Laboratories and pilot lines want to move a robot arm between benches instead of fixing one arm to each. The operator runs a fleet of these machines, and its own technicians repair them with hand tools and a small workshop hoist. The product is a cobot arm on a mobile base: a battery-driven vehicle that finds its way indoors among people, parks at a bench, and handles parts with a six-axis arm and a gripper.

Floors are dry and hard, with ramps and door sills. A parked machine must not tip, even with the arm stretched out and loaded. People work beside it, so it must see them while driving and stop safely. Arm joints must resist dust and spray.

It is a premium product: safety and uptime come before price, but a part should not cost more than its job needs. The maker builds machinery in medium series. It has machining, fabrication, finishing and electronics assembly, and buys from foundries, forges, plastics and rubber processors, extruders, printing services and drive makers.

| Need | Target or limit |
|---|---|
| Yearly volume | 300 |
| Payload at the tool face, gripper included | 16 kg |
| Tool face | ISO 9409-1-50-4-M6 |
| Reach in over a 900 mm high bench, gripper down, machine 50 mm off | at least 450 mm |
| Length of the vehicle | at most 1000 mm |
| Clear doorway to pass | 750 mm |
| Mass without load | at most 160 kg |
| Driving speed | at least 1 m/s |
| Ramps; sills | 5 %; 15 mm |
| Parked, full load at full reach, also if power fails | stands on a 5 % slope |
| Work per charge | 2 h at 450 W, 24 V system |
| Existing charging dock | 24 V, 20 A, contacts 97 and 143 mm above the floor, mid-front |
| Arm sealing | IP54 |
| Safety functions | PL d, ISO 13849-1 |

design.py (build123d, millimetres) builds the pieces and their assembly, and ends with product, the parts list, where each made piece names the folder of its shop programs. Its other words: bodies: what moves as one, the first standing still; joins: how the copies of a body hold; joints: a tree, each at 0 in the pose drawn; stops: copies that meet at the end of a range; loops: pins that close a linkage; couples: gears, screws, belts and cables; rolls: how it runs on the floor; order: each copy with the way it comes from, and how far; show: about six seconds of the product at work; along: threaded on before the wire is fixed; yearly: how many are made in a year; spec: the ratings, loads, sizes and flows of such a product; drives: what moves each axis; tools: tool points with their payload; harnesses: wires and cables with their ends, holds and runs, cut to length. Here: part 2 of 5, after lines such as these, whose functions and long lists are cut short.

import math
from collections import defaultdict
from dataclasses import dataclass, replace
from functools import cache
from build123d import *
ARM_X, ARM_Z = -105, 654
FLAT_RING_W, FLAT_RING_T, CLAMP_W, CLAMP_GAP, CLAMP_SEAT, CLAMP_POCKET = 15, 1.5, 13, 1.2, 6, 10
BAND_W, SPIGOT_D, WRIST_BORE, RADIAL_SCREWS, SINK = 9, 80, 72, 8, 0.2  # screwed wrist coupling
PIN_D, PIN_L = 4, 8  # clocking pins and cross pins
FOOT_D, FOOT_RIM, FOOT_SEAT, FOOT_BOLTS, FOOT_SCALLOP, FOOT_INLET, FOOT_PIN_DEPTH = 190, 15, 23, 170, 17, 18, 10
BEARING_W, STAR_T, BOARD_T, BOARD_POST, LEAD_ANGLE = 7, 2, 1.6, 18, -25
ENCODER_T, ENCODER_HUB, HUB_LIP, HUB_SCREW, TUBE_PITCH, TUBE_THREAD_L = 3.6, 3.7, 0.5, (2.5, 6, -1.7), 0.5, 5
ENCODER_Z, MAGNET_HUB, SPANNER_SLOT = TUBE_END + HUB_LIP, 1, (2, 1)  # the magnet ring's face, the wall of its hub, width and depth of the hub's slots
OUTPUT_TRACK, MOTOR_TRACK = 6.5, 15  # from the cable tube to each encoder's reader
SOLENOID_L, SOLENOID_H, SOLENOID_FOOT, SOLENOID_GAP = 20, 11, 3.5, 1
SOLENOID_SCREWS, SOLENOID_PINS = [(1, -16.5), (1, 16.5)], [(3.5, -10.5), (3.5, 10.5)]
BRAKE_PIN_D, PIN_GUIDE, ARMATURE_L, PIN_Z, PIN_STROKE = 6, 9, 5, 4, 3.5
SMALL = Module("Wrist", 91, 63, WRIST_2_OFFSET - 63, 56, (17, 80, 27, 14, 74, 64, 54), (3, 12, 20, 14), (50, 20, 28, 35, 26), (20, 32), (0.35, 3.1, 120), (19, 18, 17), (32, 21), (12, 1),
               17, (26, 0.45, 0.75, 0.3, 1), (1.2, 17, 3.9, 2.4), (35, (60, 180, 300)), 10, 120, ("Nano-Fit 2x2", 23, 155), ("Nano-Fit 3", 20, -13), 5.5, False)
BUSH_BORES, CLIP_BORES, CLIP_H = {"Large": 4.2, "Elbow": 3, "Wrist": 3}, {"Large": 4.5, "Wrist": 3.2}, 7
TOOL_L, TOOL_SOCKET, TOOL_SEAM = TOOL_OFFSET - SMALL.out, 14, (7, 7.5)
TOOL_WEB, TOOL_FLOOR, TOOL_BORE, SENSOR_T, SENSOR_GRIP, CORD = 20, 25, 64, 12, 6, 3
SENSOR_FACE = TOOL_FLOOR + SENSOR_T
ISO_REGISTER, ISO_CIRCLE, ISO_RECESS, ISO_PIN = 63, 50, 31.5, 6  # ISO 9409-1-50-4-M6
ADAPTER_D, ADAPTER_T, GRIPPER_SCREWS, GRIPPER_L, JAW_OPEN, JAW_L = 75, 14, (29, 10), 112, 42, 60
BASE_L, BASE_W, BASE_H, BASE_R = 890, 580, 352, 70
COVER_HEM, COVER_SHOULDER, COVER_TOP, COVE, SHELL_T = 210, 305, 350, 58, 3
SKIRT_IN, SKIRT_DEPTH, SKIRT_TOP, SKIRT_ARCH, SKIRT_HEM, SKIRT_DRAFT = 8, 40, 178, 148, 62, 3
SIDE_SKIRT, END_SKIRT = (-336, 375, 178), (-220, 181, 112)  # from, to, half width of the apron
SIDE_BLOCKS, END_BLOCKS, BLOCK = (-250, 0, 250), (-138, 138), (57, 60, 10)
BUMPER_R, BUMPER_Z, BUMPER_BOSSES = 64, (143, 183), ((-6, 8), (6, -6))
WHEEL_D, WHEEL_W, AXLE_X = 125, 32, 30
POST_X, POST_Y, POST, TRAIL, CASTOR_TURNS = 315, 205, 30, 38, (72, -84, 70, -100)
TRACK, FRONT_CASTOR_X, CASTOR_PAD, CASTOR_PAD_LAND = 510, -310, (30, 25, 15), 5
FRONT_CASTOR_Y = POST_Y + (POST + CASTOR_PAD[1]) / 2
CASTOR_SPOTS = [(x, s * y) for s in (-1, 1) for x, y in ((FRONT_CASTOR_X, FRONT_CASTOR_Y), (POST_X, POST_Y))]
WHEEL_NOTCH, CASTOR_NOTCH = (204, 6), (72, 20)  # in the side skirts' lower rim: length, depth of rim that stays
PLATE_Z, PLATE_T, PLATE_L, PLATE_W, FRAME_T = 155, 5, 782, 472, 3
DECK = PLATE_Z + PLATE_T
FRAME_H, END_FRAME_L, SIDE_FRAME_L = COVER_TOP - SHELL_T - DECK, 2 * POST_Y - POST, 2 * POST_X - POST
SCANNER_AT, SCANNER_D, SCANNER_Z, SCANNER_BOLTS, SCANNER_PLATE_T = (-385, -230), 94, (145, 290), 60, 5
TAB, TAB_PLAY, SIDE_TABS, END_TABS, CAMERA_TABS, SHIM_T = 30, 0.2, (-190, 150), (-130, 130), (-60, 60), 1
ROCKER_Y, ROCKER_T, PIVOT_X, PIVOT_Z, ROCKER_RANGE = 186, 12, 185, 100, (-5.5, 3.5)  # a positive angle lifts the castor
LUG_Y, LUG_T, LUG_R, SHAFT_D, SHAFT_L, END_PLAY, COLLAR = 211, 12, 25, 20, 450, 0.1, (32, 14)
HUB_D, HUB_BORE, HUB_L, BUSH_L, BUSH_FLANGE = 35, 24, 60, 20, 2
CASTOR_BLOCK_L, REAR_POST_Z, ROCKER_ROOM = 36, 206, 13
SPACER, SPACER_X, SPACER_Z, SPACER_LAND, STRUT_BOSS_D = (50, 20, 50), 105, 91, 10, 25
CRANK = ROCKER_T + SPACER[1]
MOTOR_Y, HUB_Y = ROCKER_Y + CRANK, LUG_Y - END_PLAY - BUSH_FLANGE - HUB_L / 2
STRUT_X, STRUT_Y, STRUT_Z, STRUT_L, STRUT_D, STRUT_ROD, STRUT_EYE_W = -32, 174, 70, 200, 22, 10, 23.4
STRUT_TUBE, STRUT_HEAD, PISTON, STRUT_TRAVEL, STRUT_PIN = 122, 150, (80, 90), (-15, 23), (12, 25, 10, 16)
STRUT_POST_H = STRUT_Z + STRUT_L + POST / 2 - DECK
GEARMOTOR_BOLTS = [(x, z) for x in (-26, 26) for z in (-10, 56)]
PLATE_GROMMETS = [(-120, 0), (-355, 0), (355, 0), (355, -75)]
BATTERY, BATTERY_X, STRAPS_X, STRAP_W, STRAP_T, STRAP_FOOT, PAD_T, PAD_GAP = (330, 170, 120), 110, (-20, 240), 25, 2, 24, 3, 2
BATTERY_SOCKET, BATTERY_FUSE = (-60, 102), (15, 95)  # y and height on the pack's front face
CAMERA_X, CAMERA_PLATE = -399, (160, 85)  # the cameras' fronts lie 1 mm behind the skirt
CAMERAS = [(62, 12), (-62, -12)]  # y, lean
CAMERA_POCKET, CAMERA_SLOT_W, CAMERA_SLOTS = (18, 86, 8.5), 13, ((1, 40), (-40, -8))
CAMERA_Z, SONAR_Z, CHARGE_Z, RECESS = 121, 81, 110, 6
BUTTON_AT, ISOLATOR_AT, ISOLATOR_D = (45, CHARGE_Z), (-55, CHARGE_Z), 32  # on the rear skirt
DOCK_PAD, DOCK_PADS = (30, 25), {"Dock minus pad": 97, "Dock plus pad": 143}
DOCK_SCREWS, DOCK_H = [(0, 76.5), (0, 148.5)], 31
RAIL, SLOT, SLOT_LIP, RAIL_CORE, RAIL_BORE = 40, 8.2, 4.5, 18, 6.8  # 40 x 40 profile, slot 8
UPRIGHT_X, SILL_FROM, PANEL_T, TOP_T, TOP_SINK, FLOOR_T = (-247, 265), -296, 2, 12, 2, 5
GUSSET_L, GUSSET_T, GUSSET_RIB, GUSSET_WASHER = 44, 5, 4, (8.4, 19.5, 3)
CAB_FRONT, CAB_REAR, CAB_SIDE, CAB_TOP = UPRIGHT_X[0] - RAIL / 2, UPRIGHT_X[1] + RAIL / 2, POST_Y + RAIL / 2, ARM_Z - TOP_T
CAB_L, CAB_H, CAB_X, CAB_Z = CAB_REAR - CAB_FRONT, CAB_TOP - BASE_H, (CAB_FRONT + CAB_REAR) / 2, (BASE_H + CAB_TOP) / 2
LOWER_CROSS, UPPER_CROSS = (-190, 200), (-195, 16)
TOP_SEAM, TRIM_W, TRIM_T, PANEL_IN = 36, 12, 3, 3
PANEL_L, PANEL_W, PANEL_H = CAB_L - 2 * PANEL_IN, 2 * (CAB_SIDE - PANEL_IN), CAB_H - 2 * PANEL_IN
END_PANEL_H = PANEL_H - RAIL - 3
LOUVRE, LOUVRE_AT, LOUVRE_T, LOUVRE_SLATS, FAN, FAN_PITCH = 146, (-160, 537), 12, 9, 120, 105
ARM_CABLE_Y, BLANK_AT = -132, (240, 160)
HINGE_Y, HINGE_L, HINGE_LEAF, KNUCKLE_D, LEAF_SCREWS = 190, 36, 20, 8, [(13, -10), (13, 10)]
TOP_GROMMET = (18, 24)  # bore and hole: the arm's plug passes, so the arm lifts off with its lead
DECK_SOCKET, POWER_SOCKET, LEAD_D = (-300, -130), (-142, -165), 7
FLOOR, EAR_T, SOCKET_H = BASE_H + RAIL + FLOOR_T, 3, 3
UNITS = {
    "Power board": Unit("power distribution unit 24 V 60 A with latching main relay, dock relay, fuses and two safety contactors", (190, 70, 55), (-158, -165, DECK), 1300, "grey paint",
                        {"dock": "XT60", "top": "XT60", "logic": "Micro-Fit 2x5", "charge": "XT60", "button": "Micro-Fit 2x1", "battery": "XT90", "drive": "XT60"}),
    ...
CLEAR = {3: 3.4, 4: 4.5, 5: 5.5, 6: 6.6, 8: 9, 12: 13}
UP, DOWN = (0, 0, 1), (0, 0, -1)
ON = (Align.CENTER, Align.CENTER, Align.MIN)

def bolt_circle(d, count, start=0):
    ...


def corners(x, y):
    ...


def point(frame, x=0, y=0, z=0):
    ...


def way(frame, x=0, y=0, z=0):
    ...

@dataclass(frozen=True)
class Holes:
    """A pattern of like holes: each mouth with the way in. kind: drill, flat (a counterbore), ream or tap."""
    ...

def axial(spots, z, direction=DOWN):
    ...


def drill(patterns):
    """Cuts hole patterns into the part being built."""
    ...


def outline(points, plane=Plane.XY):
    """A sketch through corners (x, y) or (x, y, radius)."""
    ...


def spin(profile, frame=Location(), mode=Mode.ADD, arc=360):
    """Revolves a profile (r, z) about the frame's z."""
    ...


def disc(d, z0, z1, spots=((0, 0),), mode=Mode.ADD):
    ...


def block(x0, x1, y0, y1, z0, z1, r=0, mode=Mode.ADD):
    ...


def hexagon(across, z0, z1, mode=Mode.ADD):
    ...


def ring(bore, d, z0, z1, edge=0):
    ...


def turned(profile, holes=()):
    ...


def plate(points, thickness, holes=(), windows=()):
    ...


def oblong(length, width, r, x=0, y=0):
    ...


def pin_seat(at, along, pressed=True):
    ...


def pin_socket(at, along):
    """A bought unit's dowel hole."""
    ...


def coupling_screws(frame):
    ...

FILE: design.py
@cache
def make_output_encoder_ring(j):
    """Its hub has two spanner slots, and screws on until its lip seats on the cable tube's end; without it, flange and tube draw out at the output end."""
    r, (width, depth) = j.tube[0] / 2, SPANNER_SLOT
    bore, hub, rim = r - j.tube[1], r + MAGNET_HUB, r + OUTPUT_TRACK + 0.5
    with BuildPart() as encoder:
        spin([(r, -ENCODER_T), (rim, -ENCODER_T), (rim, 0), (bore, 0, 0.3), (bore, -HUB_LIP), (r, -HUB_LIP)])
        block(-hub, hub, -width / 2, width / 2, -depth, 0, mode=Mode.SUBTRACT)
    return encoder.part


def make_wire_bush(j):
    """It is slit, grips the bus wires in the board's centre hole, and keeps the joint's twist from their plug."""
    bore, hole, lip = BUSH_BORES[j.size] / 2, j.tube[0] / 2 + 1, 1.2
    return turned([(bore, -lip, 0.8), (hole + lip, -lip, 0.8), (hole + lip, 0), (hole, 0), (hole, BOARD_T), (hole + lip, BOARD_T), (hole + lip, BOARD_T + lip, 0.8), (bore, BOARD_T + lip, 0.8)])


def make_wire_clip(bore):
    """It is pushed into the motor sleeve; the wires snap in through its mouth."""
    with BuildPart() as clip:
        block(-3, 3, -3, 3, 0, 1.5, 0.8)
        block(-3, 3, -1.2, 1.2, 1.5, CLIP_H - bore / 2 - 0.2)
        spin(ring(bore, bore + 2, -3, 3), Pos(0, 0, CLIP_H) * Rot(0, 90, 0))
        block(-3, 3, -bore / 5, bore / 5, CLIP_H, CLIP_H + bore, mode=Mode.SUBTRACT)
        spin([(0, -4.5), (1.6, -4.5), (2.04, -3.5), (2.04, 0), (0, 0)])  # a fir-tree stem, without its ribs
    return clip.part


def make_solenoid():
    """Its steel nose guides the pin to 1 mm from the star; two pins lead the blow into the housing."""
    guide, room = BRAKE_PIN_D / 2 + 0.03, PIN_GUIDE + PIN_STROKE + ARMATURE_L
    ear = [(0, 12), (-2.5, 14), (-2.5, 20, 2), (7, 20, 4)]
    with BuildPart() as solenoid:
        block(0, SOLENOID_L, -7, 7, 0, SOLENOID_H, 1)
        extrude(outline(ear + [(x, -y, *r) for x, y, *r in ear[::-1]]), SOLENOID_FOOT, dir=UP)
        disc(CLEAR[3], 0, SOLENOID_FOOT, SOLENOID_SCREWS, Mode.SUBTRACT)
        drill([pin_socket((*spot, 0), UP) for spot in SOLENOID_PINS])
        spin([(0, 0), (guide, 0), (guide, PIN_GUIDE), (guide + 0.5, PIN_GUIDE), (guide + 0.5, room), (0, room)], Pos(0, 0, PIN_Z) * Rot(0, 90, 0), Mode.SUBTRACT)
    return solenoid.part


def make_brake_pin():
    """The elbow's star strikes it with 0.4 J, about 3400 N at 2.5 mm from the guide: 400 MPa."""
    r, armature = BRAKE_PIN_D / 2, PIN_GUIDE + PIN_STROKE
    return turned([(0, -0.5), (r - 0.3, -0.5), (r, -0.2), (r, armature), (r + 0.5, armature), (r + 0.5, armature + ARMATURE_L), (0, armature + ARMATURE_L)])


# ================================================================ arm: tool end
SENSOR_SCREWS, FLANGE_SCREWS = bolt_circle(48, 4, 67.5), bolt_circle(42, 4, 22.5)  # the sensor's fixed and its measuring side
EARTH_SCREW = Rot(0, 0, 14) * Pos(SMALL.r - 0.5, 0, TOOL_SOCKET - 3) * Rot(0, 90, 0)  # beside the tool socket, for a tool's screen
SENSOR_PINS = (27, -25)  # x of the dowel on each of these sides


def tool_housing_profile():
    band, z, r, bore, front = SMALL.r - FLAT_RING_T, BAND_W / 2, SMALL.r - 0.5, TOOL_BORE / 2, TOOL_L - 6.5
    near, far = TOOL_SEAM
    return [(SPIGOT_D / 2 + 0.4, -z), (band, -z), (band, z), (r, z), (r, near), (r - 0.3, near), (r - 0.3, far), (r, far),
            (r, front - 2.5), (r - 2.5, front), (bore + 0.6, front), (bore, front - 1.6), (bore, TOOL_FLOOR),
            (16, TOOL_FLOOR), (16, TOOL_WEB), (WRIST_BORE / 2, TOOL_WEB), (WRIST_BORE / 2, z), (SPIGOT_D / 2, z), (SPIGOT_D / 2, 0.4 - z)]


def tool_housing_holes():
    return [Holes("sensor screws", axial(SENSOR_SCREWS, TOOL_FLOOR), CLEAR[5], TOOL_FLOOR - TOOL_WEB, through=True),
            coupling_screws(Location()), Holes("tool socket", [((SMALL.r - 0.5, 0, TOOL_SOCKET), (-1, 0, 0))], 8, 9.5, "tap", True, fine=1),
            Holes("earth screw", [(point(EARTH_SCREW), way(EARTH_SCREW, z=-1))], 3, 9.5, "tap", True),
            Holes("clocking pin", axial([(SENSOR_PINS[0], 0)], TOOL_FLOOR), PIN_D, TOOL_FLOOR - TOOL_WEB, "ream", True)]


def make_tool_housing():
    return turned(tool_housing_profile(), tool_housing_holes())


def tool_flange_profile():
    """It stands on the force sensor alone; an O-ring shuts the gap to the housing."""
    r, recess, seat, z = ISO_REGISTER / 2 - 0.01, ISO_RECESS / 2, TOOL_BORE / 2 - 0.8 * CORD, SENSOR_FACE
    return [(0, z - 2), (9.5, z - 2), (9.98, z - 1.5), (9.98, z), (seat, z), (seat, z + CORD + 1), (r, z + CORD + 1), (r, TOOL_L - 0.5),
            (r - 0.5, TOOL_L), (recess + 0.5, TOOL_L), (recess, TOOL_L - 0.5), (recess, TOOL_L - 6), (0, TOOL_L - 6)]


def tool_flange_holes():
    return [Holes("tool screws", axial(bolt_circle(ISO_CIRCLE, 4, 45), TOOL_L), 6, 11, "tap"), Holes("tool pin", axial([(ISO_CIRCLE / 2, 0)], TOOL_L), ISO_PIN + 0.01, 6.5, "ream"),
            Holes("sensor screws", axial(FLANGE_SCREWS, SENSOR_FACE, UP), 5, 7.5, "tap"), pin_seat((SENSOR_PINS[1], 0, SENSOR_FACE), UP)]


def make_tool_flange():
    return turned(tool_flange_profile(), tool_flange_holes())


def make_tool_seal():
    with BuildPart() as seal:
        Torus((TOOL_BORE - 5 + CORD) / 2, CORD / 2)
    return seal.part


def sensor_threads():
    return Holes("fixed side", axial(SENSOR_SCREWS, 0, UP), 5, 9, "tap")


def make_force_sensor():
    r, well = TOOL_BORE / 2 - 0.03, SENSOR_T - SENSOR_GRIP
    with BuildPart() as sensor:
        spin([(0, 0), (r - 0.5, 0), (r, 0.5), (r, 3), (r - 0.5, 3), (r - 0.5, SENSOR_T), (10, SENSOR_T), (10, SENSOR_T - 2.5), (0, SENSOR_T - 2.5)])
        block(-3.5, 3.5, -7, 7, -3, 0)
        block(-11.5, -5.5, -10, 10, -3, 0)
        drill([sensor_threads(), Holes("heads", axial(FLANGE_SCREWS, 0, UP), 9.5, well), Holes("measuring side", axial(FLANGE_SCREWS, well, UP), CLEAR[5], SENSOR_GRIP),
               pin_socket((SENSOR_PINS[0], 0, 0), UP), pin_socket((SENSOR_PINS[1], 0, SENSOR_T), DOWN)])
    return sensor.part


def make_tool_socket():
    with BuildPart() as socket:
        disc(8, -9, 10)
        hexagon(10, 0, 3)
    return socket.part


def adapter_profile():
    r, spigot = ADAPTER_D / 2, ISO_RECESS / 2 - 0.02
    return [(0, -4), (spigot - 0.5, -4), (spigot, -3.5), (spigot, 0), (r - 1, 0), (r, 1), (r, ADAPTER_T - 1), (r - 1, ADAPTER_T), (0, ADAPTER_T)]


def adapter_holes():
    spots = bolt_circle(ISO_CIRCLE, 4, 45)
    return [Holes("counterbores", axial(spots, ADAPTER_T), 11, 7, "flat"), Holes("tool screws", axial(spots, ADAPTER_T - 7), CLEAR[6], ADAPTER_T - 7, through=True),
            Holes("gripper screws", axial(corners(*GRIPPER_SCREWS), ADAPTER_T), 4, 8, "tap"), Holes("tool pin", axial([(ISO_CIRCLE / 2, 0)], ADAPTER_T), ISO_PIN - 0.03, ADAPTER_T, "ream", True)]


def make_gripper_adapter():
    return turned(adapter_profile(), adapter_holes())


def make_gripper_body():
    with BuildPart() as body:
        disc(ADAPTER_D, 0, 6)
        extrude(outline([(-30, 6), (30, 6), (36, 66, 15), (70, 92, 6), (70, GRIPPER_L, 3), (-70, GRIPPER_L, 3), (-70, 92, 6), (-36, 66, 15)], Plane.YZ), 14, both=True)
        block(-21, 21, -28, 28, 6, 64, 6)
        block(-10.1, 10.1, -JAW_OPEN - 24, JAW_OPEN + 24, GRIPPER_L - 14.1, GRIPPER_L - 3.9, mode=Mode.SUBTRACT)
        block(-6.1, 6.1, -JAW_OPEN - 24, JAW_OPEN + 24, GRIPPER_L - 4, GRIPPER_L, mode=Mode.SUBTRACT)
        disc(CLEAR[4], 0, 6, corners(*GRIPPER_SCREWS), Mode.SUBTRACT)
    return body.part


def make_gripper_jaw():
    with BuildPart() as jaw:
        block(0.4, 10, -JAW_OPEN - 10, 24, -14, -4)
        block(0.4, 6, 0, 24, -4, 1)
        extrude(outline([(0, 1), (24, 1), (24, 12, 4), (9, 30, 10), (6, JAW_L, 3), (0, JAW_L)], Plane.YZ), 11, both=True)
    return jaw.part


def make_cable_elbow():
    """An M12 conduit elbow: the thread points down z, the free end looks along -y."""
    reach = -ARM_CABLE_Y - FOOT_D / 2 + 7
    with BuildPart() as elbow:
        with BuildLine(Plane.YZ) as path:
            FilletPolyline((0, -10), (0, reach), (3.5 - FOOT_INLET, reach), radius=13)
        with BuildSketch(Plane.XY.offset(-10)):
            Circle(6)
            Circle(4.6, mode=Mode.SUBTRACT)
        sweep(path=path.wire())
        spin(ring(11, 18, 0, 26, 0.4))
        spin(ring(4.8, 10, 4, 14, 1))
    return elbow.part


# ================================================================ base: shells
def inset(points, by):
    """An anticlockwise outline moved inward, with its corner radii kept concentric."""
    moved = []
    for before, p, after in zip(points[-1:] + points[:-1], points, points[1:] + points[:1]):
        a, b = (Vector(p[:2]) - Vector(before[:2])).normalized(), (Vector(after[:2]) - Vector(p[:2])).normalized()
        q = Vector(p[:2]) + Vector(-a.Y - b.Y, a.X + b.X) * (by / (1 + a.dot(b)))
        moved.append((q.X, q.Y, *(r - by * math.copysign(1, a.cross(b).Z) for r in p[2:])))
    return moved


def cover_body(wall, below=0):
    """A section with shoulder and cove, run round a rectangle with round corners."""
    x, y, lean = BASE_L / 2 - BASE_R, BASE_W / 2 - BASE_R, math.tan(math.radians(2.6))
    edge = [(0, COVER_HEM - 50), (BASE_R + 50 * lean, COVER_HEM - 50), (BASE_R - (COVER_SHOULDER - COVER_HEM) * lean, COVER_SHOULDER, 7),
            (BASE_R - COVE + 5, COVER_SHOULDER + 4, 30), (BASE_R - COVE, COVER_TOP, 7), (0, COVER_TOP)]
    edge = inset(edge, wall)
    section = [(0, edge[0][1]), *edge[1:-1], (0, edge[-1][1])]
    with BuildPart() as body:
        block(-x, x, -y, y, section[0][1], section[-1][1])
        for turn, out, along in ((0, x, y), (90, y, x), (180, x, y), (270, y, x)):
            corner = Rot(0, 0, turn) * Pos(out, along, 0)
            extrude(corner * outline(section, Plane.XZ), 2 * along, dir=way(corner, y=-1))
            spin(section, corner, arc=90)
        split(bisect_by=Plane.XY.offset(COVER_HEM - below))
    return body.part


def cover_windows():
    return [oblong(POST + 4, POST + 4, 3.5, x, y) for x, y in corners(POST_X, POST_Y)] + [oblong(44, 56, 3.5, *DECK_SOCKET), oblong(56, 44, 3.5, *POWER_SOCKET)]


def make_top_cover():
    skin, room = cover_body(0), cover_body(SHELL_T, 1)
    with BuildPart() as cover:
        add(skin)
        add(room, mode=Mode.SUBTRACT)
        for window in cover_windows():
            extrude(outline(window, Plane.XY.offset(COVER_TOP)), 5, both=True, mode=Mode.SUBTRACT)
    return cover.part


def drafted(points, z0, z1, degrees, mode=Mode.ADD):
    """A prism that has the outline at z0 and narrows by the draft toward z1."""
    narrow = inset(points, abs(z1 - z0) * math.tan(math.radians(degrees)))
    loft([outline(points, Plane.XY.offset(z0)), outline(narrow, Plane.XY.offset(z1))], ruled=True, mode=mode)


def skirt_body(span, wall, past=0, recess=False):
    """A tray with two wheel arches: x along the robot's side, y up, the face at z = 0."""
    a, b, apron = span
    face = [(a, SKIRT_TOP, 8), (a, SKIRT_ARCH, 8), (-apron, SKIRT_ARCH, 55), (-apron, SKIRT_HEM, 9), (apron, SKIRT_HEM, 9), (apron, SKIRT_ARCH, 55), (b, SKIRT_ARCH, 8), (b, SKIRT_TOP, 8)]
    with BuildPart() as body:
        drafted(inset(face, wall * (1 - math.tan(math.radians(SKIRT_DRAFT)))), -wall, -SKIRT_DEPTH - past, -SKIRT_DRAFT)
        fillet(body.faces().sort_by(Axis.Z)[-1].edges(), 6 - wall)
        for camera in CAMERAS * recess:
            drafted(inset(by_camera(camera, oblong(*CAMERA_POCKET)), -0.41 * wall), -RECESS - wall, 1 - wall, -45, Mode.SUBTRACT)
    return body.part


def sonar_seat(side):
    return Pos(side * END_SKIRT[2], SONAR_Z, 0) * Rot(0, side * (90 - SKIRT_DRAFT), 0) * Pos(side * 17, 0, 0)


def camera_frame(y, lean):
    return Pos(-y, CAMERA_Z, 0) * Rot(0, 0, lean)


def by_camera(camera, points):
    return [(*point(camera_frame(*camera), x, y)[:2], r) for x, y, r in points]


def front_windows():
    slots = [by_camera(camera, oblong(CAMERA_SLOT_W, b - a, 6, 0, (a + b) / 2)) for camera in CAMERAS for a, b in CAMERA_SLOTS]
    return slots + [oblong(*DOCK_PAD, 3.5, 0, z) for z in DOCK_PADS.values()]


def skirt_holes(front):
    sonars = Holes("ultrasonic sensors", [(point(sonar_seat(s)), way(sonar_seat(s), z=-1)) for s in (-1, 1)], 10.2, SHELL_T + 1, through=True)
    return [sonars] if front else [sonars, Holes("charging socket", axial([(0, CHARGE_Z)], 0), 20.5, SHELL_T + 1, through=True),
                                   Holes("power button", axial([BUTTON_AT], 0), 12.2, SHELL_T + 1, through=True),
                                   Holes("battery isolator", axial([ISOLATOR_AT], 0), ISOLATOR_D + 0.5, SHELL_T + 1, through=True)]


def side_notches():
    """Room for a drive wheel and a front castor's head, with the skirt on either side: each outline, and the rim that stays."""
    places = [(WHEEL_NOTCH, 0, SKIRT_HEM)] + [(CASTOR_NOTCH, s * FRONT_CASTOR_X, SKIRT_ARCH) for s in (-1, 1)]
    return [(oblong(length, 40, 6, x, edge - 11), rim) for (length, rim), x, edge in places]


def skirt(span, holes=(), windows=(), notches=()):
    skin, room = skirt_body(span, 0, 0, bool(windows)), skirt_body(span, SHELL_T, 1, bool(windows))
    with BuildPart() as shell:
        add(skin)
        add(room, mode=Mode.SUBTRACT)
        for window in windows:
            extrude(outline(window), 15, dir=DOWN, mode=Mode.SUBTRACT)
        for notch, rim in notches:
            extrude(outline(notch, Plane.XY.offset(-rim)), SKIRT_DEPTH, dir=DOWN, mode=Mode.SUBTRACT)
        drill(holes)
    return shell.part


@cache
def make_side_skirt():
    return skirt(SIDE_SKIRT, notches=side_notches())


def make_front_skirt():
    return skirt(END_SKIRT, skirt_holes(True), front_windows())


def make_rear_skirt():
    return skirt(END_SKIRT, skirt_holes(False))


def upright(turn, out):
    """A frame that looks outward from a side of the robot, with its y up; turn 0 is the left side, 270 the front."""
    return Rot(0, 0, turn) * Pos(0, -out, 0) * Rot(90, 0, 0)


SKIRTS = [("Side skirt", upright(0, BASE_W / 2 - SKIRT_IN), SIDE_BLOCKS), ("Side skirt", upright(180, BASE_W / 2 - SKIRT_IN), SIDE_BLOCKS),
          ("Front skirt", upright(270, BASE_L / 2 - SKIRT_IN), END_BLOCKS), ("Rear skirt", upright(90, BASE_L / 2 - SKIRT_IN), END_BLOCKS)]
BUMPERS = [Rot(0, 0, turn) * Pos(BASE_L / 2 - BASE_R, BASE_R - BASE_W / 2, 0) * Rot(0, 0, -90) for turn in (0, 180)]
BLOCK_SCREWS = [(BLOCK[0] - 7, y) for y in (-18, 18)]


def block_frame(frame, x):
    return frame * Pos(x, DECK, -SHELL_T) * Rot(-90, 0, 0) * Rot(0, 0, 90)


def skirt_block_holes():
    return [Holes("screws", axial(BLOCK_SCREWS, BLOCK[2]), CLEAR[5], BLOCK[2], through=True)]


def make_skirt_block():
    with BuildPart() as piece:
        block(0, BLOCK[0], -BLOCK[1] / 2, BLOCK[1] / 2, 0, BLOCK[2])
        drill(skirt_block_holes())
    return piece.part


def bumper_room():
    low, top = BUMPER_Z
    with BuildPart() as room:
        spin([(0, low), (BUMPER_R - SHELL_T, low), (BUMPER_R - SHELL_T - 1.5, top - SHELL_T, 3), (0, top - SHELL_T)])
        with Locations(*[(x, y, DECK) for x, y in BUMPER_BOSSES]):
            Cone(6.2, 6.8, top - DECK, align=ON, mode=Mode.SUBTRACT)
    return room.part


def bumper_skin():
    (low, top), land = BUMPER_Z, BUMPER_R - 0.3
    with BuildPart() as skin:
        spin([(0, low), (BUMPER_R, low), (BUMPER_R - 1.5, top, 6), (0, top)], Rot(0, 0, 180))
        drafted([(-17, -17, 8), (20, -17, 4), (20, 2.2), (land, 2.2), (land, land), (2.2, land), (2.2, 20), (-17, 20, 4)], low, top + 1, 2, Mode.INTERSECT)
        with Locations(*[(x, y, DECK + SHELL_T) for x, y in BUMPER_BOSSES]):
            Cone(4.1, 4.7, top - DECK, align=ON, mode=Mode.SUBTRACT)
        disc(CLEAR[4], DECK, DECK + SHELL_T, BUMPER_BOSSES, Mode.SUBTRACT)
    return skin.part


@cache
def make_corner_bumper():
    skin, room = bumper_skin(), bumper_room()
    with BuildPart() as bumper:
        add(skin)
        add(room, mode=Mode.SUBTRACT)
    return bumper.part

# ================================================================ base: chassis
def chassis_plate_holes():
    tapped = lambda name, spots, m: Holes(name, axial(spots, PLATE_T), m, PLATE_T, "tap", True)
    return [Holes("castor stems", axial(CASTOR_SPOTS[::2], PLATE_T), CLEAR[12], PLATE_T), Holes("grommets", axial(PLATE_GROMMETS, PLATE_T), 40, PLATE_T),
            tapped("skirts", [point(block_frame(frame, x), *spot)[:2] for _, frame, xs in SKIRTS for x in xs for spot in BLOCK_SCREWS], 5),
            tapped("battery straps", [(x, s * STRAP_SCREW) for x in STRAPS_X for s in (-1, 1)], 5),
            tapped("bumpers", [point(frame, *boss)[:2] for frame in BUMPERS for boss in BUMPER_BOSSES], 4),
            tapped("electronics", [ear for u in UNITS.values() if u.at[2] == DECK for ear in u.ears], 4)]


def tab_slots():
    """The frames and the lugs plug into these before welding."""
    slot = lambda length, width, x, y: [p[:2] for p in oblong(length + TAB_PLAY, width + TAB_PLAY, 0, x, y)]
    wall, wide = (POST - FRAME_T) / 2, FRAME_T + 2 * TAB_PLAY
    return ([slot(TAB, wide, x, s * (POST_Y + wall)) for x in SIDE_TABS for s in (-1, 1)] + [slot(wide, TAB, s * (POST_X + wall), y) for y in END_TABS for s in (-1, 1)]
            + [slot(TAB, LUG_T, PIVOT_X, s * (LUG_Y + LUG_T / 2)) for s in (-1, 1)])


def tabs(places, edge, height):
    """Corners of the tabs on an edge that runs toward +x."""
    return [(x + u * TAB / 2, edge + v * height) for x in places for u, v in ((-1, 0), (-1, 1), (1, 1), (1, 0))]


def make_chassis_plate():
    x, y = (v + SCANNER_D / 2 + 2 for v in SCANNER_AT)
    end, side, bay = PLATE_L / 2, PLATE_W / 2, POST / 2 + ROCKER_ROOM + 1
    inner, outer = ROCKER_Y - 4, ROCKER_Y + ROCKER_T + 4
    rocker = [(POST_X - bay - 4, side, 5), (POST_X - bay - 4, outer, 3), (PIVOT_X + 20, outer, 6), (PIVOT_X + 20, inner, 6), (POST_X - 2 * bay, inner), (POST_X - bay, POST_Y - bay)]
    nose, half = CAMERA_X - FRAME_T, CAMERA_PLATE[0] / 2 + 5
    camera = [(nose + depth, -u) for at in CAMERA_TABS for u, depth in ((at + s * (TAB + TAB_PLAY) / 2, v * FRAME_T) for s, v in ((-1, 0), (-1, 1), (1, 1), (1, 0)))]
    along, out = (size / 2 + CASTOR_PAD_LAND for size in CASTOR_PAD[:2])
    ear = [(FRONT_CASTOR_X + s * along, v, 5) for s in (-1, 1) for v in (FRONT_CASTOR_Y + out, side)[::s]]
    edge = [(-end, y, 5), (x, y, 40), (x, 10 - side), *[(u, -v, *r) for u, v, *r in ear + rocker], (POST_X + bay, bay - POST_Y, 10), (POST_X + bay, -side, 5), (end, -side, 10),
            (end, POST_Y - bay, 5), *rocker[::-1], *ear[::-1], (-end, side, 10), (-end, half + 11), (nose, half), *camera, (nose, -half), (-end, -half - 11)]
    struts = [oblong(STRUT_D + 10, STRUT_D + 4, 3, STRUT_X, s * (STRUT_Y - 0.5)) for s in (-1, 1)]
    return plate(edge, PLATE_T, chassis_plate_holes(), tab_slots() + struts)


POST_FEET = {"Front post": DECK, "Rear post": REAR_POST_Z}  # the rear posts end over the rockers, and are their stops


def post_holes(name):
    return [Holes("top module", axial([(0, 0)], BASE_H - POST_FEET[name]), 8, 18, "tap")]


def make_post(name):
    with BuildPart() as post:
        Box(POST, POST, BASE_H - POST_FEET[name], align=ON)
        drill(post_holes(name))
    return post.part


def castor_pad_holes():
    return [Holes("castor", axial([(0, 0)], 0, UP), 12, CASTOR_PAD[2], "tap", True)]


def make_castor_pad():
    """It leads a front castor's load into the post beside it, and lies under the scan plane."""
    with BuildPart() as pad:
        Box(*CASTOR_PAD, align=ON)
        drill(castor_pad_holes())
    return pad.part


def strut_post_holes():
    return [Holes("strut pin", [((0, -POST / 2, STRUT_POST_H - POST / 2), (0, 1, 0))], STRUT_PIN[2], 20, "tap")]


def make_strut_post():
    with BuildPart() as post:
        Box(POST, POST, STRUT_POST_H, align=ON)
        drill(strut_post_holes())
    return post.part


def frame_window(length, k=0):
    return oblong(length / 3 - 40, FRAME_H - 105, 15, k * length / 3, FRAME_H / 2 + 22.5)


def make_edge_guard(length):
    """A channel pushed on to the cut edge of a window, where leads pass, in a frame of this length."""
    edge = frame_window(length)
    with BuildPart() as guard:
        extrude(outline(edge), FRAME_T, dir=UP)
        for z in (-1.5, FRAME_T):
            extrude(outline(inset(edge, -5), Plane.XY.offset(z)), 1.5, dir=UP)
        extrude(outline(inset(edge, 1.5)), 2 * FRAME_T, both=True, mode=Mode.SUBTRACT)
    return guard.part


def web_plate(length, places, notched=()):
    """A frame between two posts; notched: the ends (-1, 1) at which a rocker swings under it."""
    windows = [frame_window(length, k) for k in (-1, 0, 1)]
    x, rise = length / 2, REAR_POST_Z - DECK
    left, right = [[(s * (x - ROCKER_ROOM), 0), (s * (x - ROCKER_ROOM), rise + 2, 5), (s * x, rise + 2)] if s in notched else [(s * x, 0)] for s in (-1, 1)]
    return plate([*left[::-1], *tabs(places, 0, 1 - PLATE_T), *right, (x, FRAME_H), (-x, FRAME_H)], FRAME_T, windows=windows)


def make_side_frame():
    return web_plate(SIDE_FRAME_L, SIDE_TABS, (1,))


def make_front_frame():
    return web_plate(END_FRAME_L, END_TABS)


def make_rear_frame():
    return web_plate(END_FRAME_L, END_TABS, (-1, 1))


SCANNER_SCREWS = bolt_circle(SCANNER_BOLTS, 3, 45)


def make_scanner_plate():
    x, y = -POST_X - POST / 2 - SCANNER_AT[0], -POST_Y - POST / 2 - SCANNER_AT[1]
    return plate([(-40, -40, 38), (30, -40, 20), (x + POST, y - 12), (x + POST, y), (x, y), (x, y + POST), (-40, y + POST, 20)], SCANNER_PLATE_T,
                 [Holes("scanner", axial(SCANNER_SCREWS, SCANNER_PLATE_T), CLEAR[5], SCANNER_PLATE_T)])


SOCKET_PLATES = {"Socket plate": DECK_SOCKET[0] + POST_X, "Power socket plate": POWER_SOCKET[1] + POST_Y}  # from the socket to the posts' line


def make_socket_plate(name):
    back = SOCKET_PLATES[name] + POST / 2 - FRAME_T
    return plate([(-back, -35), (30, -35, 5), (30, 35, 5), (-back, 35)], FRAME_T, [Holes("socket", axial([(0, 0)], FRAME_T), 20.5, FRAME_T)])


CAMERA_SCREWS = [(0, -22.5), (0, 22.5)]


def make_camera_plate():
    w, h = CAMERA_PLATE
    spots = [point(camera_frame(*camera), *spot)[:2] for camera in CAMERAS for spot in CAMERA_SCREWS]
    return plate([(-w / 2, PLATE_Z), (-w / 2, PLATE_Z - h, 10), (w / 2, PLATE_Z - h, 10), (w / 2, PLATE_Z), *tabs(CAMERA_TABS, PLATE_Z, PLATE_T)[::-1]], FRAME_T,
                 [Holes("cameras", axial(spots, FRAME_T), CLEAR[3], FRAME_T), Holes("dock contacts", axial(DOCK_SCREWS, FRAME_T), CLEAR[4], FRAME_T)], [oblong(76, 60, 10, 0, PLATE_Z - h / 2)])


def lug_holes():
    """The bores of both lugs are reamed in line after welding."""
    return [Holes("shaft", axial([(0, PIVOT_Z)], LUG_T), SHAFT_D + 0.03, LUG_T, "ream", True),
            Holes("set screw", [((0, PIVOT_Z - LUG_R, LUG_T / 2), (0, 1, 0))], 6, LUG_R - SHAFT_D / 2 + 1, "tap", True)]


def make_pivot_lug():
    return plate([(-45, PLATE_Z), (-22, PIVOT_Z - LUG_R, 20), (22, PIVOT_Z - LUG_R, 20), (45, PLATE_Z), *tabs([0], PLATE_Z, PLATE_T - 1)[::-1]], LUG_T, lug_holes())


def pivot_shaft_profile():
    r, end = SHAFT_D / 2, SHAFT_L / 2
    return [(0, -end), (r - 1, -end), (r, 1.5 - end), (r, end - 1.5), (r - 1, end), (0, end)]


def make_pivot_shaft():
    """Bright bar, h9: one shaft through both lugs keeps the rockers parallel."""
    return turned(pivot_shaft_profile())


def collar_thread():
    return Holes("set screw", [((0, -COLLAR[0] / 2, COLLAR[1] / 2), (0, 1, 0))], 6, (COLLAR[0] - SHAFT_D) / 2 + 1, "tap", True)


def make_pivot_collar():
    return turned(ring(SHAFT_D + 0.03, COLLAR[0], 0, COLLAR[1], 0.5), [collar_thread()])


def rocked(x, z, angle):
    """The point of the rocker that comes to x, z at this angle."""
    return tuple(point(Pos(PIVOT_X, PIVOT_Z) * Rot(0, 0, -angle), x - PIVOT_X, z - PIVOT_Z)[:2])


def spacer_land(side):
    """The lower and the upper corner of a plate that ends before (-1) or behind (1) the spacer."""
    return [(SPACER_X + side * (SPACER[0] / 2 + SPACER_LAND), SPACER_Z + s * (SPACER[2] / 2 + SPACER_LAND), SPACER_LAND) for s in (-1, 1)]


@cache
def make_rocker():
    """Its heel stops under the rear post; the neck clears the swivelling castor."""
    seat, up, (low, high) = POST_X - POST / 2, ROCKER_RANGE[1], spacer_land(-1)
    belly = [low, spacer_land(1)[0], (PIVOT_X + 18, PIVOT_Z - 27, 18), (POST_X - 75, 130, 40), (seat, PLATE_Z)]
    heel = [(seat, PLATE_Z + POST), (seat + POST, PLATE_Z + POST), (*rocked(seat + POST - 6, REAR_POST_Z, up), 3), (*rocked(seat - 35, REAR_POST_Z, up), 15)]
    back = [(PIVOT_X + 15, PLATE_Z - 12, 30), high]
    return plate(belly + heel + back, ROCKER_T, [Holes("hub", axial([(PIVOT_X, PIVOT_Z)], ROCKER_T), HUB_D + TAB_PLAY, ROCKER_T)])


def make_rocker_spacer():
    with BuildPart() as spacer:
        Box(*SPACER)
    return spacer.part


def motor_plate_holes():
    return [Holes("gearmotor", axial([(AXLE_X + x, WHEEL_D / 2 + z) for x, z in GEARMOTOR_BOLTS], ROCKER_T), CLEAR[6], ROCKER_T, through=True)]


@cache
def make_motor_plate():
    """Its crest stops under the chassis plate, behind the tips of the skirt's screws."""
    axle, down, ear_r = WHEEL_D / 2, ROCKER_RANGE[0], STRUT_BOSS_D / 2 + SPACER_LAND
    belly = [(STRUT_X - ear_r, axle - 21, 20), (AXLE_X + 40, axle - 21, 10)]
    crest = [rocked(AXLE_X + 40, PLATE_Z, down), rocked(AXLE_X + 10, PLATE_Z, down), (AXLE_X - 5, axle + 68, 6), (AXLE_X - 40, axle + 68, 10)]
    ear = [(AXLE_X - 40, STRUT_Z + ear_r, 10), (STRUT_X - ear_r, STRUT_Z + ear_r, 20)]
    return plate(belly + spacer_land(1) + crest + ear, ROCKER_T, [Holes("axle", axial([(AXLE_X, axle)], ROCKER_T), 24, ROCKER_T)] + motor_plate_holes())


def strut_boss_holes():
    return [Holes("strut pin", axial([(0, 0)], 0, UP), STRUT_PIN[2], 20, "tap")]


def make_strut_boss():
    return turned(ring(0, STRUT_BOSS_D, 0, CRANK), strut_boss_holes())


def rocker_hub_profile(stock=0):
    bore, r, end, collar = HUB_BORE / 2 - stock, HUB_D / 2, HUB_L / 2, ROCKER_Y + ROCKER_T - HUB_Y
    return [(bore, 0.5 + stock - end), (HUB_BORE / 2 + 0.5, -end), (r - 0.5, -end), (r, 0.5 - end), (r, collar), (r + 2, collar), (r + 2, end - 0.5), (r + 1.5, end),
            (HUB_BORE / 2 + 0.5, end), (bore, end - 0.5 - stock)]


def make_rocker_hub():
    return turned(rocker_hub_profile())


def make_pivot_bush():
    bore, r = SHAFT_D / 2 + 0.02, HUB_BORE / 2 + 0.02
    return turned([(bore, BUSH_FLANGE - BUSH_L), (r - 0.4, BUSH_FLANGE - BUSH_L), (r, BUSH_FLANGE - BUSH_L + 0.4), (r, 0), (r + 2, 0), (r + 2, BUSH_FLANGE), (bore, BUSH_FLANGE)])


def castor_block_holes():
    return [Holes("castor", axial([(0, POST_Y - ROCKER_Y)], 0, UP), 12, POST, "tap", True)]


def make_castor_block():
    with BuildPart() as piece:
        block(-POST / 2, POST / 2, 0, CASTOR_BLOCK_L, 0, POST)
        drill(castor_block_holes())
    return piece.part


def make_shoulder_screw(d, length, m, thread):
    with BuildPart() as screw:
        spin([(0, -thread), (m / 2, -thread), (m / 2, 0), (d / 2, 0), (d / 2, length), (m, length), (m, length + 0.7 * d), (0, length + 0.7 * d)])
        hexagon(d / 2, length + 0.3 * d, length + d, Mode.SUBTRACT)
    return screw.part


def bent_strip(path, width, t, holes):
    """A strip along a path (x, z) that follows its middle; inside radius t."""
    turns = [(Vector(b) - Vector(a)).cross(Vector(c) - Vector(b)).Z for a, b, c in zip(path, path[1:], path[2:])]
    ends = [tuple(2 * a - b for a, b in zip(path[0], path[1])), *path, tuple(2 * a - b for a, b in zip(path[-1], path[-2])), (1e4, 1e4)]
    sides = [[(*p, *([t * (1.5 - side * math.copysign(0.5, turns[k - 1]))] if 0 < k < len(path) - 1 else [])) for k, p in enumerate(inset(ends, side * t / 2)[1:-2])] for side in (1, -1)]
    with BuildPart() as strip:
        extrude(outline(sides[0] + sides[1][::-1], Plane.XZ), width / 2, both=True)
        drill(holes)
    return strip.part


STRAP_SIDE = BATTERY[1] / 2 + 0.6 + STRAP_T / 2
STRAP_SCREW = STRAP_SIDE + STRAP_FOOT - 9
STRAP_PATH = [(s * x, z + STRAP_T / 2) for s in (-1, 1) for x, z in ((STRAP_SIDE + STRAP_FOOT, 0), (STRAP_SIDE, 0), (STRAP_SIDE, BATTERY[2] + PAD_GAP))[::-s]]


def strap_holes():
    return [Holes("screws", axial([(-STRAP_SCREW, 0), (STRAP_SCREW, 0)], STRAP_T), 6.5, STRAP_T)]


def make_battery_pad():
    return plate(oblong(STRAP_W - 1, BATTERY[1] - 20, 2), PAD_T)


def make_battery_strap():
    return bent_strip(STRAP_PATH, STRAP_W, STRAP_T, strap_holes())


# ================================================================ base: bought units
def strut_eye(z):
    eye = Pos(0, 0, z) * Rot(90, 0, 0)
    spin(ring(0, STRUT_D, -STRUT_EYE_W / 2, STRUT_EYE_W / 2), eye)
    spin(ring(0, STRUT_PIN[0] + 0.06, -STRUT_EYE_W / 2, STRUT_EYE_W / 2), eye, Mode.SUBTRACT)


def make_strut_cylinder():
    with BuildPart() as cylinder:
        spin([(0, 0), (7, 0), (7, 14), (STRUT_D / 2, 14, 2), (STRUT_D / 2, STRUT_TUBE, 2), (0, STRUT_TUBE)])
        strut_eye(0)
        disc(STRUT_D - 3, PISTON[0] - STRUT_TRAVEL[1], PISTON[1] - STRUT_TRAVEL[0], mode=Mode.SUBTRACT)
        disc(STRUT_ROD + 0.06, PISTON[1], STRUT_TUBE, mode=Mode.SUBTRACT)
    return cylinder.part


def make_strut_rod():
    """The solenoid in its head opens the piston's valve through the hollow rod."""
    r, piston, head = STRUT_ROD / 2, STRUT_D / 2 - 1.53, STRUT_D / 2
    with BuildPart() as rod:
        spin([(0, PISTON[0]), (piston, PISTON[0]), (piston, PISTON[1]), (r, PISTON[1]), (r, STRUT_HEAD), (head, STRUT_HEAD, 1), (head, STRUT_L - 14, 1), (7, STRUT_L - 14), (7, STRUT_L), (0, STRUT_L)])
        strut_eye(STRUT_L)
    return rod.part


def on_battery(spot):
    """The mouth of a socket in the pack's front face."""
    return Pos(-BATTERY[0] / 2 - SOCKET_H, *spot) * Rot(0, -90, 0) * Rot(0, 0, 90)


@cache
def make_battery_fuse():  # ISO 8820-3 type E
    with BuildPart() as fuse:
        block(-14.6, 14.6, -4.45, 4.45, 0, 21.6, 1)
        with Locations((-8.2, 0, -12.7), (8.2, 0, -12.7)):
            Box(8, 0.8, 12.7, align=ON)
    return fuse.part


def make_battery():
    (length, w, h), fuse = BATTERY, make_battery_fuse()
    with BuildPart() as pack:
        extrude(outline([(-w / 2, 0), (w / 2, 0), (w / 2, h, 5), (-w / 2, h, 5)], Plane.YZ), length / 2, both=True)
        block(STRAPS_X[0] - BATTERY_X + STRAP_W / 2 + 0.3, STRAPS_X[1] - BATTERY_X - STRAP_W / 2 - 0.3, -70, 70, h, h + 4, 6)
        with Locations(on_battery(BATTERY_SOCKET), on_battery(BATTERY_FUSE)), Locations((0, 0, -SOCKET_H)):
            Box(34, 15, SOCKET_H, align=ON)
        add(on_battery(BATTERY_FUSE) * fuse, mode=Mode.SUBTRACT)
    return pack.part


def make_unit(name):
    unit = UNITS[name]
    length, w, h = unit.size
    with BuildPart() as case:
        block(-length / 2, length / 2, -w / 2, w / 2, 0, h, 3)
        block(-length / 2 - 14, length / 2 + 14, -w / 3, w / 3, 0, EAR_T, 3)
        disc(CLEAR[4], 0, EAR_T, [(x - unit.at[0], 0) for x, _ in unit.ears], Mode.SUBTRACT)
        with Locations(*[(0, s * y, h) for y in range(18, int(w / 2) - 5, 9) for s in (-1, 1)]):
            Box(length - 16, 4, 8, mode=Mode.SUBTRACT)
        with Locations(*[(unit.socket_x(socket), 0, h) for socket in unit.sockets]):
            Box(15, 24, SOCKET_H, align=ON)
    return case.part


def gearmotor_threads():
    return Holes("flange", axial(GEARMOTOR_BOLTS, 0), 6, 14, "tap")


def make_gearmotor():
    with BuildPart() as motor:
        block(-36, 36, -20, 72, -62, 0, 14)
        disc(70, -160, -62, [(0, 36)])
        disc(60, -182, -160, [(0, 36)])
        disc(22.1, -12, 0, mode=Mode.SUBTRACT)
        drill([gearmotor_threads()])
    return motor.part


WHEEL_SEAT, WHEEL_HUB = TRACK / 2 - WHEEL_W / 2 - MOTOR_Y, 25


def make_gearmotor_shaft():
    end = WHEEL_SEAT + WHEEL_HUB - 0.5
    with BuildPart() as shaft:
        spin([(0, -12), (11, -12), (11, WHEEL_SEAT), (8.49, WHEEL_SEAT), (8.49, end - 0.5), (8, end), (3, end), (3, end - 16), (0, end - 16)])
        block(-2.49, 2.49, 6, 10.5, WHEEL_SEAT + 2, end - 2)
    return shaft.part


def make_drive_wheel_hub():
    r = WHEEL_D / 2 - 11
    with BuildPart() as hub:
        spin([(8.5, 0), (20, 0), (22, 8), (r - 8, 8), (r - 6, 0), (r, 0), (r, WHEEL_W), (r - 6, WHEEL_W), (r - 8, 20), (22, 20), (20, WHEEL_HUB), (8.5, WHEEL_HUB)])
        block(-2.5, 2.5, 0, 10.8, 0, WHEEL_W, mode=Mode.SUBTRACT)
    return hub.part


def make_drive_tyre():
    r = WHEEL_D / 2
    return turned([(r - 11, 0), (r, 0, 4), (r, WHEEL_W, 4), (r - 11, WHEEL_W)])


def make_castor_stem():
    with BuildPart() as stem:
        spin([(0, 132), (16, 132), (16, 136), (10, 136), (10, 143), (25, 143), (25, 147, 2), (6, 147), (6, PLATE_Z + 25), (0, PLATE_Z + 25)])
        hexagon(22, 147, PLATE_Z)
    return stem.part


@cache
def make_castor_fork():
    axle = WHEEL_D / 2
    with BuildPart() as fork:
        extrude(outline([(-11, 138), (-20, 128, 8), (-16, 100, 40), (TRAIL - 4, axle - 18, 13), (TRAIL + 17, axle - 4, 11), (TRAIL - 4, 112, 40), (TRAIL - 7, 128, 8), (11, 138)], Plane.XZ), 23, both=True)
        block(-40, 80, -17.5, 17.5, 0, 129, mode=Mode.SUBTRACT)
        disc(52, 129, 142.9)
        spin([(0, 131.9), (16.1, 131.9), (16.1, 136.1), (10.1, 136.1), (10.1, 143), (0, 143)], mode=Mode.SUBTRACT)
        spin([(0, -26), (7, -26), (7, -16.2), (5, -16.2), (5, 16.2), (7, 16.2), (7, 26), (0, 26)], Pos(TRAIL, 0, axle) * Rot(90, 0, 0))
    return fork.part


def make_castor_wheel():
    r, w = WHEEL_D / 2, WHEEL_W / 2
    return turned([(5.05, -w), (44, -w), (46, 3 - w), (48, -w), (r, -w, 11), (r, w, 11), (48, w), (46, w - 3), (44, w), (5.05, w)])


def scanner_threads():
    return Holes("mounting", axial(SCANNER_SCREWS, SCANNER_Z[1]), 5, 9, "tap")


def make_scanner():
    low, top = SCANNER_Z
    r = SCANNER_D / 2
    return turned([(0, low), (r, low, 4), (r, low + 22), (r - 3, low + 24), (r - 14, low + 76), (r, low + 78), (r, top, 3), (0, top)], [scanner_threads()])


def camera_threads():
    return Holes("mounting", axial(CAMERA_SCREWS, 0, UP), 3, 4, "tap")


def make_depth_camera():
    return plate(oblong(25, 90, 11), 25, [camera_threads()])


def make_ultrasonic_sensor():
    with BuildPart() as sensor:
        extrude(outline(oblong(22, 52, 4, 0, 14), Plane.XY.offset(9)), 24, dir=UP)
        disc(16, 0.1, 9)
        disc(10, -10, 1)
        with Locations(*[Pos(x, y, 21) * Rot(0, 90, 0) for x in (-11, 11) for y in (2, 26)]):
            Cylinder(8, 3, mode=Mode.SUBTRACT)
    return sensor.part


def make_panel_socket():
    return turned([(0, -14), (10, -14), (10, 0), (14, 0), (14, 3), (11, 3), (11, 12), (8, 12), (8, 4), (0, 4)])


def make_power_button():  # barrel and button as one, without the 1.5 of travel
    with BuildPart() as button:
        spin([(0, -18), (5, -18), (5, -12), (6, -12), (6, 0), (7, 0), (7, 0.7), (6.2, 1.5), (4.5, 1.5), (4.5, 1.8), (0, 1.8)])
        for x in (-2.5, 2.5):
            block(x - 0.25, x + 0.25, -1.1, 1.1, -23, -18)
    return button.part


BUTTON_NUT_Z = -2


def make_power_button_nut():
    with BuildPart() as nut:
        with BuildSketch(Plane.XY.offset(BUTTON_NUT_Z)):
            RegularPolygon(7, 6, major_radius=False)
            Circle(6.04, mode=Mode.SUBTRACT)
        extrude(amount=-3)
    return nut.part


def make_isolator():
    r = ISOLATOR_D / 2
    return turned([(0, -34), (r - 1.5, -34), (r - 1.5, -14), (r, -14), (r, 0), (r + 5, 0), (r + 5, 3, 1), (6.05, 3), (6.05, -8), (0, -8)])


def make_isolator_knob():
    with BuildPart() as knob:
        spin([(0, -7.9), (6, -7.9), (6, 3.1), (17, 3.1), (17, 5, 0.8), (0, 5)])
        block(-3.5, 3.5, -16, 16, 5, 12, 2)
    return knob.part


def dock_threads():
    return Holes("mounting", axial(DOCK_SCREWS, 0, UP), 4, 8, "tap")


def make_dock_block():
    """It bridges the cameras' plugs, and leads the dock's push into the camera plate."""
    (_, low), (_, high), pad = *DOCK_SCREWS, make_dock_pad()
    with BuildPart() as carrier:
        disc(11, 0, DOCK_H - 10, DOCK_SCREWS)
        block(-18, 18, low - 6, high + 9, DOCK_H - 10, DOCK_H, 4)
        with Locations(*[(0, y, DOCK_H) for y in DOCK_PADS.values()]):
            add(pad, mode=Mode.SUBTRACT)
        drill([dock_threads()])
    return carrier.part


def make_dock_pad():
    """Its foot is moulded into the block."""
    x, y = (size / 2 - 1 for size in DOCK_PAD)
    with BuildPart() as pad:
        block(-x, x, -y, y, -1.5, 4.5, 2.5)
        block(-x - 2, x + 2, -y, y, -3, -1.5, 2.5)
    return pad.part


def make_deck_plug():
    return turned([(0, 4), (7.98, 4), (7.98, 12), (13, 12), (13, 30, 2), (9, 34), (7, 46), (0, 46)])


def make_tie_mount():
    with BuildPart() as mount:
        block(-9.5, 9.5, -9.5, 9.5, 0, 1.5, 2)
        block(-5, 5, -3, 3, 1.5, 5)
        block(-2.5, 2.5, -3, 3, 1.5, 3.5, mode=Mode.SUBTRACT)
    return mount.part


def make_light_band():
    x, y = 2 * POST_X + POST, 2 * POST_Y + POST
    return plate(oblong(x + 5, y + 5, 2.5), 12, windows=[[p[:2] for p in oblong(x, y, 0)]])


# ================================================================ cabinet
def rail_section():
    """The profile's outline, and the four hollows in its corners."""
    h, core, s = RAIL / 2, RAIL_CORE / 2, SLOT / 2
    side = [(h, -s), (h - SLOT_LIP, -s), (h - SLOT_LIP, -10), (12.5, -10), (core, -6.7), (core, 6.7), (12.5, 10), (h - SLOT_LIP, 10), (h - SLOT_LIP, s), (h, s), (h, h, 4)]
    hollow = [(12.5, 12.5), (17.5, 12.5), (17.5, 17.5, 2), (12.5, 17.5)]
    turn = lambda points, a: [(*point(Rot(0, 0, a), *p[:2])[:2], *p[2:]) for p in points]
    return [p for a in range(0, 360, 90) for p in turn(side, a)], [turn(hollow, a) for a in range(0, 360, 90)]


RAILS = {"Sill rail": (SILL_FROM, CAB_REAR), "Head rail": (CAB_FRONT, CAB_REAR), "Upright rail": (0, CAB_H - 2 * RAIL), "Cross rail": (0, 2 * POST_Y - RAIL)}


def rail_holes(name):
    a, b = RAILS[name]
    ends = [Holes("core", [((a, 0, 0), (1, 0, 0)), ((b, 0, 0), (-1, 0, 0))], 8, 20, "tap")]
    if name in ("Upright rail", "Cross rail"):
        return ends
    h, up, crosses = RAIL / 2, *((-1, LOWER_CROSS) if name == "Sill rail" else (1, UPPER_CROSS))
    posts = [((x, 0, up * h), (0, 0, -up)) for x in UPRIGHT_X]
    sides = [[((x, s * h, 0), (0, -s, 0)) for x in crosses] for s in (-1, 1)]
    return [Holes("screws", posts + sides[0], 8.5, RAIL - 8, through=True), Holes("heads", posts + sides[0] + sides[1], 13.5, SLOT_LIP + 1)] + ends * (up < 0)


@cache
def make_rail(name):
    a, b = RAILS[name]
    edge, hollows = rail_section()
    with BuildPart() as rail:
        extrude(outline(edge, Plane.YZ.offset(a)), b - a, dir=(1, 0, 0))
        for hollow in hollows:
            extrude(outline(hollow, Plane.YZ.offset(a)), b - a, dir=(1, 0, 0), mode=Mode.SUBTRACT)
        spin(ring(0, RAIL_BORE, a, b), Rot(0, 90, 0), Mode.SUBTRACT)
        drill(rail_holes(name))
    return rail.part


@cache
def make_slot_nut(m):
    with BuildPart() as nut:
        block(-10, 10, -6.5, 6.5, -SLOT_LIP - 5.5, -SLOT_LIP)
        block(-10, 10, -3.9, 3.9, -SLOT_LIP, 2 - SLOT_LIP)
        with Locations((7.2, 0, (RAIL_CORE - RAIL) / 2 + 2)):
            Sphere(2)
        disc(m, -12, 0, mode=Mode.SUBTRACT)
    return nut.part


GUSSET_SLOPE, GUSSET_CATCH = [(GUSSET_L, GUSSET_T + 1), (GUSSET_T, RAIL)], (21, 22)


@cache
def make_gusset():
    (x, z), recess = GUSSET_CATCH, RAIL / 2 - GUSSET_RIB + 1
    with BuildPart() as gusset:
        extrude(outline([(0, 0), (GUSSET_L, 0), *GUSSET_SLOPE, (0, RAIL)], Plane.XZ), RAIL / 2, both=True)
        block(GUSSET_T, GUSSET_L, GUSSET_RIB - RAIL / 2, RAIL / 2 - GUSSET_RIB, GUSSET_T, RAIL, mode=Mode.SUBTRACT)
        block(x - 2.2, x + 2.2, -recess, recess, z - 2.5, z + 0.05, mode=Mode.SUBTRACT)
        block(10.7, 34.3, -4.3, 4.3, 0, GUSSET_T, 4.2, Mode.SUBTRACT)
        drill([Holes("screw", [((0, 0, RAIL / 2), (1, 0, 0))], 8.6, GUSSET_T)])
    return gusset.part


@cache
def make_gusset_cap():
    """A cover on the gusset's slope, with two cheeks that snap in between its ribs."""
    (x0, z0), (x1, z1), (x, z), half = *GUSSET_SLOPE, GUSSET_CATCH, RAIL / 2 - GUSSET_RIB - 0.05
    with BuildPart() as cap:
        extrude(outline([(x0, z0), (x1, z1), (x1 + 2, z1 - 10), (x0 - 10, z0 + 1)], Plane.XZ), half, both=True)
        extrude(outline([(s * (half + y), z - drop) for s in (1, -1) for y, drop in ((0, 2), (0.5, 0.5), (0.5, 0))[::s]], Plane.YZ.offset(x)), 2, both=True)
        block(0, GUSSET_L, 1.5 - half, half - 1.5, 0, RAIL, mode=Mode.SUBTRACT)
        extrude(outline([(x0, z0), (x0 + 2.5, z0), (x1 + 2.5, z1), (x1, z1)], Plane.XZ), RAIL / 2, both=True)
    return cap.part


FLOOR_SCREWS = [(x, y) for x in LOWER_CROSS for y in (-168, -20)]
ARM_PLATE_SCREWS = [(x, y) for x in UPPER_CROSS for y in (-150, -50, 50, 150)]
PLATE_SPAN, LID_SPAN, LID_SCREWS = (CAB_FRONT + PANEL_IN, TOP_SEAM - 0.5), (TOP_SEAM + 0.5, CAB_REAR - PANEL_IN), [(LOWER_CROSS[1], s * POST_Y) for s in (-1, 1)]
HINGE_SCREWS = [[(TOP_SEAM + leaf * x, s * HINGE_Y + y) for s in (-1, 1) for x, y in LEAF_SCREWS] for leaf in (-1, 1)]
SIDE_SCREWS = [(x - CAB_X, s * (CAB_H - RAIL) / 2) for x in UPRIGHT_X for s in (-1, 1)]
END_Z = CAB_TOP - PANEL_IN - END_PANEL_H / 2
END_SCREWS = [(s * POST_Y, z - END_Z) for s in (-1, 1) for z in (BASE_H + RAIL + 28, CAB_TOP - RAIL - 14)]
FAN_AT, FAN_SCREWS = (LOUVRE_AT[0] - CAB_X, LOUVRE_AT[1] - CAB_Z), corners(FAN_PITCH / 2, FAN_PITCH / 2)
STOP_SCREWS = [(-24, 0), (24, 0)]


def floor_holes():
    return [Holes("screws", axial(FLOOR_SCREWS, FLOOR_T), CLEAR[5], FLOOR_T), Holes("units", axial([ear for u in UNITS.values() if u.at[2] == FLOOR for ear in u.ears], FLOOR_T), 4, FLOOR_T, "tap", True)]


def make_floor_plate():
    """The notch leaves room for fingers round the power plug."""
    (first, *rest), (x, y) = oblong(CAB_L - 2, 2 * POST_Y - RAIL - 2, 3, CAB_X), POWER_SOCKET
    notch = [(x - 28, first[1], 3), (x - 28, y + 45, 10), (x + 45, y + 45, 10), (x + 45, first[1], 3)]
    return plate([first, *notch, *rest], FLOOR_T, floor_holes())


def top_outline(a, b):
    return [(a, -PANEL_W / 2), (b, -PANEL_W / 2), (b, PANEL_W / 2), (a, PANEL_W / 2)]


def top_holes(screws, hinges):
    return [Holes("frame screws", axial(screws, TOP_T), CLEAR[8], TOP_T, through=True, sink=17.92 + 2 * TOP_SINK), Holes("hinges", axial(hinges, TOP_T), 4, TOP_T, "tap", True)]


def arm_plate_holes():
    foot = lambda count, start: axial([(ARM_X + x, y) for x, y in bolt_circle(FOOT_BOLTS, count, start)], TOP_T)
    return top_holes(ARM_PLATE_SCREWS, HINGE_SCREWS[0]) + [Holes("foot", foot(4, 45), 8, TOP_T, "tap", True), Holes("locating pins", foot(2, 0), 7.97, TOP_T, "ream", True),
                                                         Holes("grommet", axial([(ARM_X, ARM_CABLE_Y)], TOP_T), TOP_GROMMET[1], TOP_T)]


def make_arm_plate():
    return plate(top_outline(*PLATE_SPAN), TOP_T, arm_plate_holes())


def lid_holes():
    return top_holes(LID_SCREWS, HINGE_SCREWS[1]) + [Holes("spare cable port", axial([BLANK_AT], TOP_T), 32, TOP_T, through=True)]


def make_lid():
    return plate(top_outline(*LID_SPAN), TOP_T, lid_holes())


@cache
def make_hinge_leaf():
    """It has every second of the hinge's four knuckles."""
    r, knuckle = KNUCKLE_D / 2, HINGE_L / 4
    with BuildPart() as leaf:
        extrude(outline([(r + 0.2, -HINGE_L / 2), (HINGE_LEAF, -HINGE_L / 2, 4), (HINGE_LEAF, HINGE_L / 2, 4), (r + 0.2, HINGE_L / 2)]), PANEL_T, dir=UP)
        for y in (-2 * knuckle, 0):
            block(0, r + 1, y, y + knuckle, 0, PANEL_T)
            spin(ring(0, KNUCKLE_D, y, y + knuckle), Pos(0, 0, r) * Rot(-90, 0, 0))
        disc(CLEAR[4], 0, PANEL_T, LEAF_SCREWS, Mode.SUBTRACT)
    return leaf.part

def make_blanking_plug():
    return turned([(14.5, -8), (16.03, -8), (16.03, 0), (19, 0), (18, 1.5), (0, 1.5), (0, 0), (14.5, 0)])


def panel(length, height, screws, more=()):
    return plate([p[:2] for p in oblong(length, height, 0)], PANEL_T, [Holes("", axial(spots, PANEL_T), d, PANEL_T) for d, spots in [(CLEAR[5], screws), *more]])


def make_fan_panel():
    return panel(PANEL_L, PANEL_H, SIDE_SCREWS, [(FAN - 5, [FAN_AT]), (4.3, [(FAN_AT[0] + x, FAN_AT[1] + y) for x, y in FAN_SCREWS])])


def make_outlet_panel():
    with BuildPart() as sheet:
        add(panel(PANEL_L, PANEL_H, SIDE_SCREWS))
        with BuildSketch():  # air outlet
            with Locations(FAN_AT), GridLocations(0, 12, 1, LOUVRE_SLATS):
                SlotOverall(110, 6)
        extrude(amount=PANEL_T, mode=Mode.SUBTRACT)
    return sheet.part
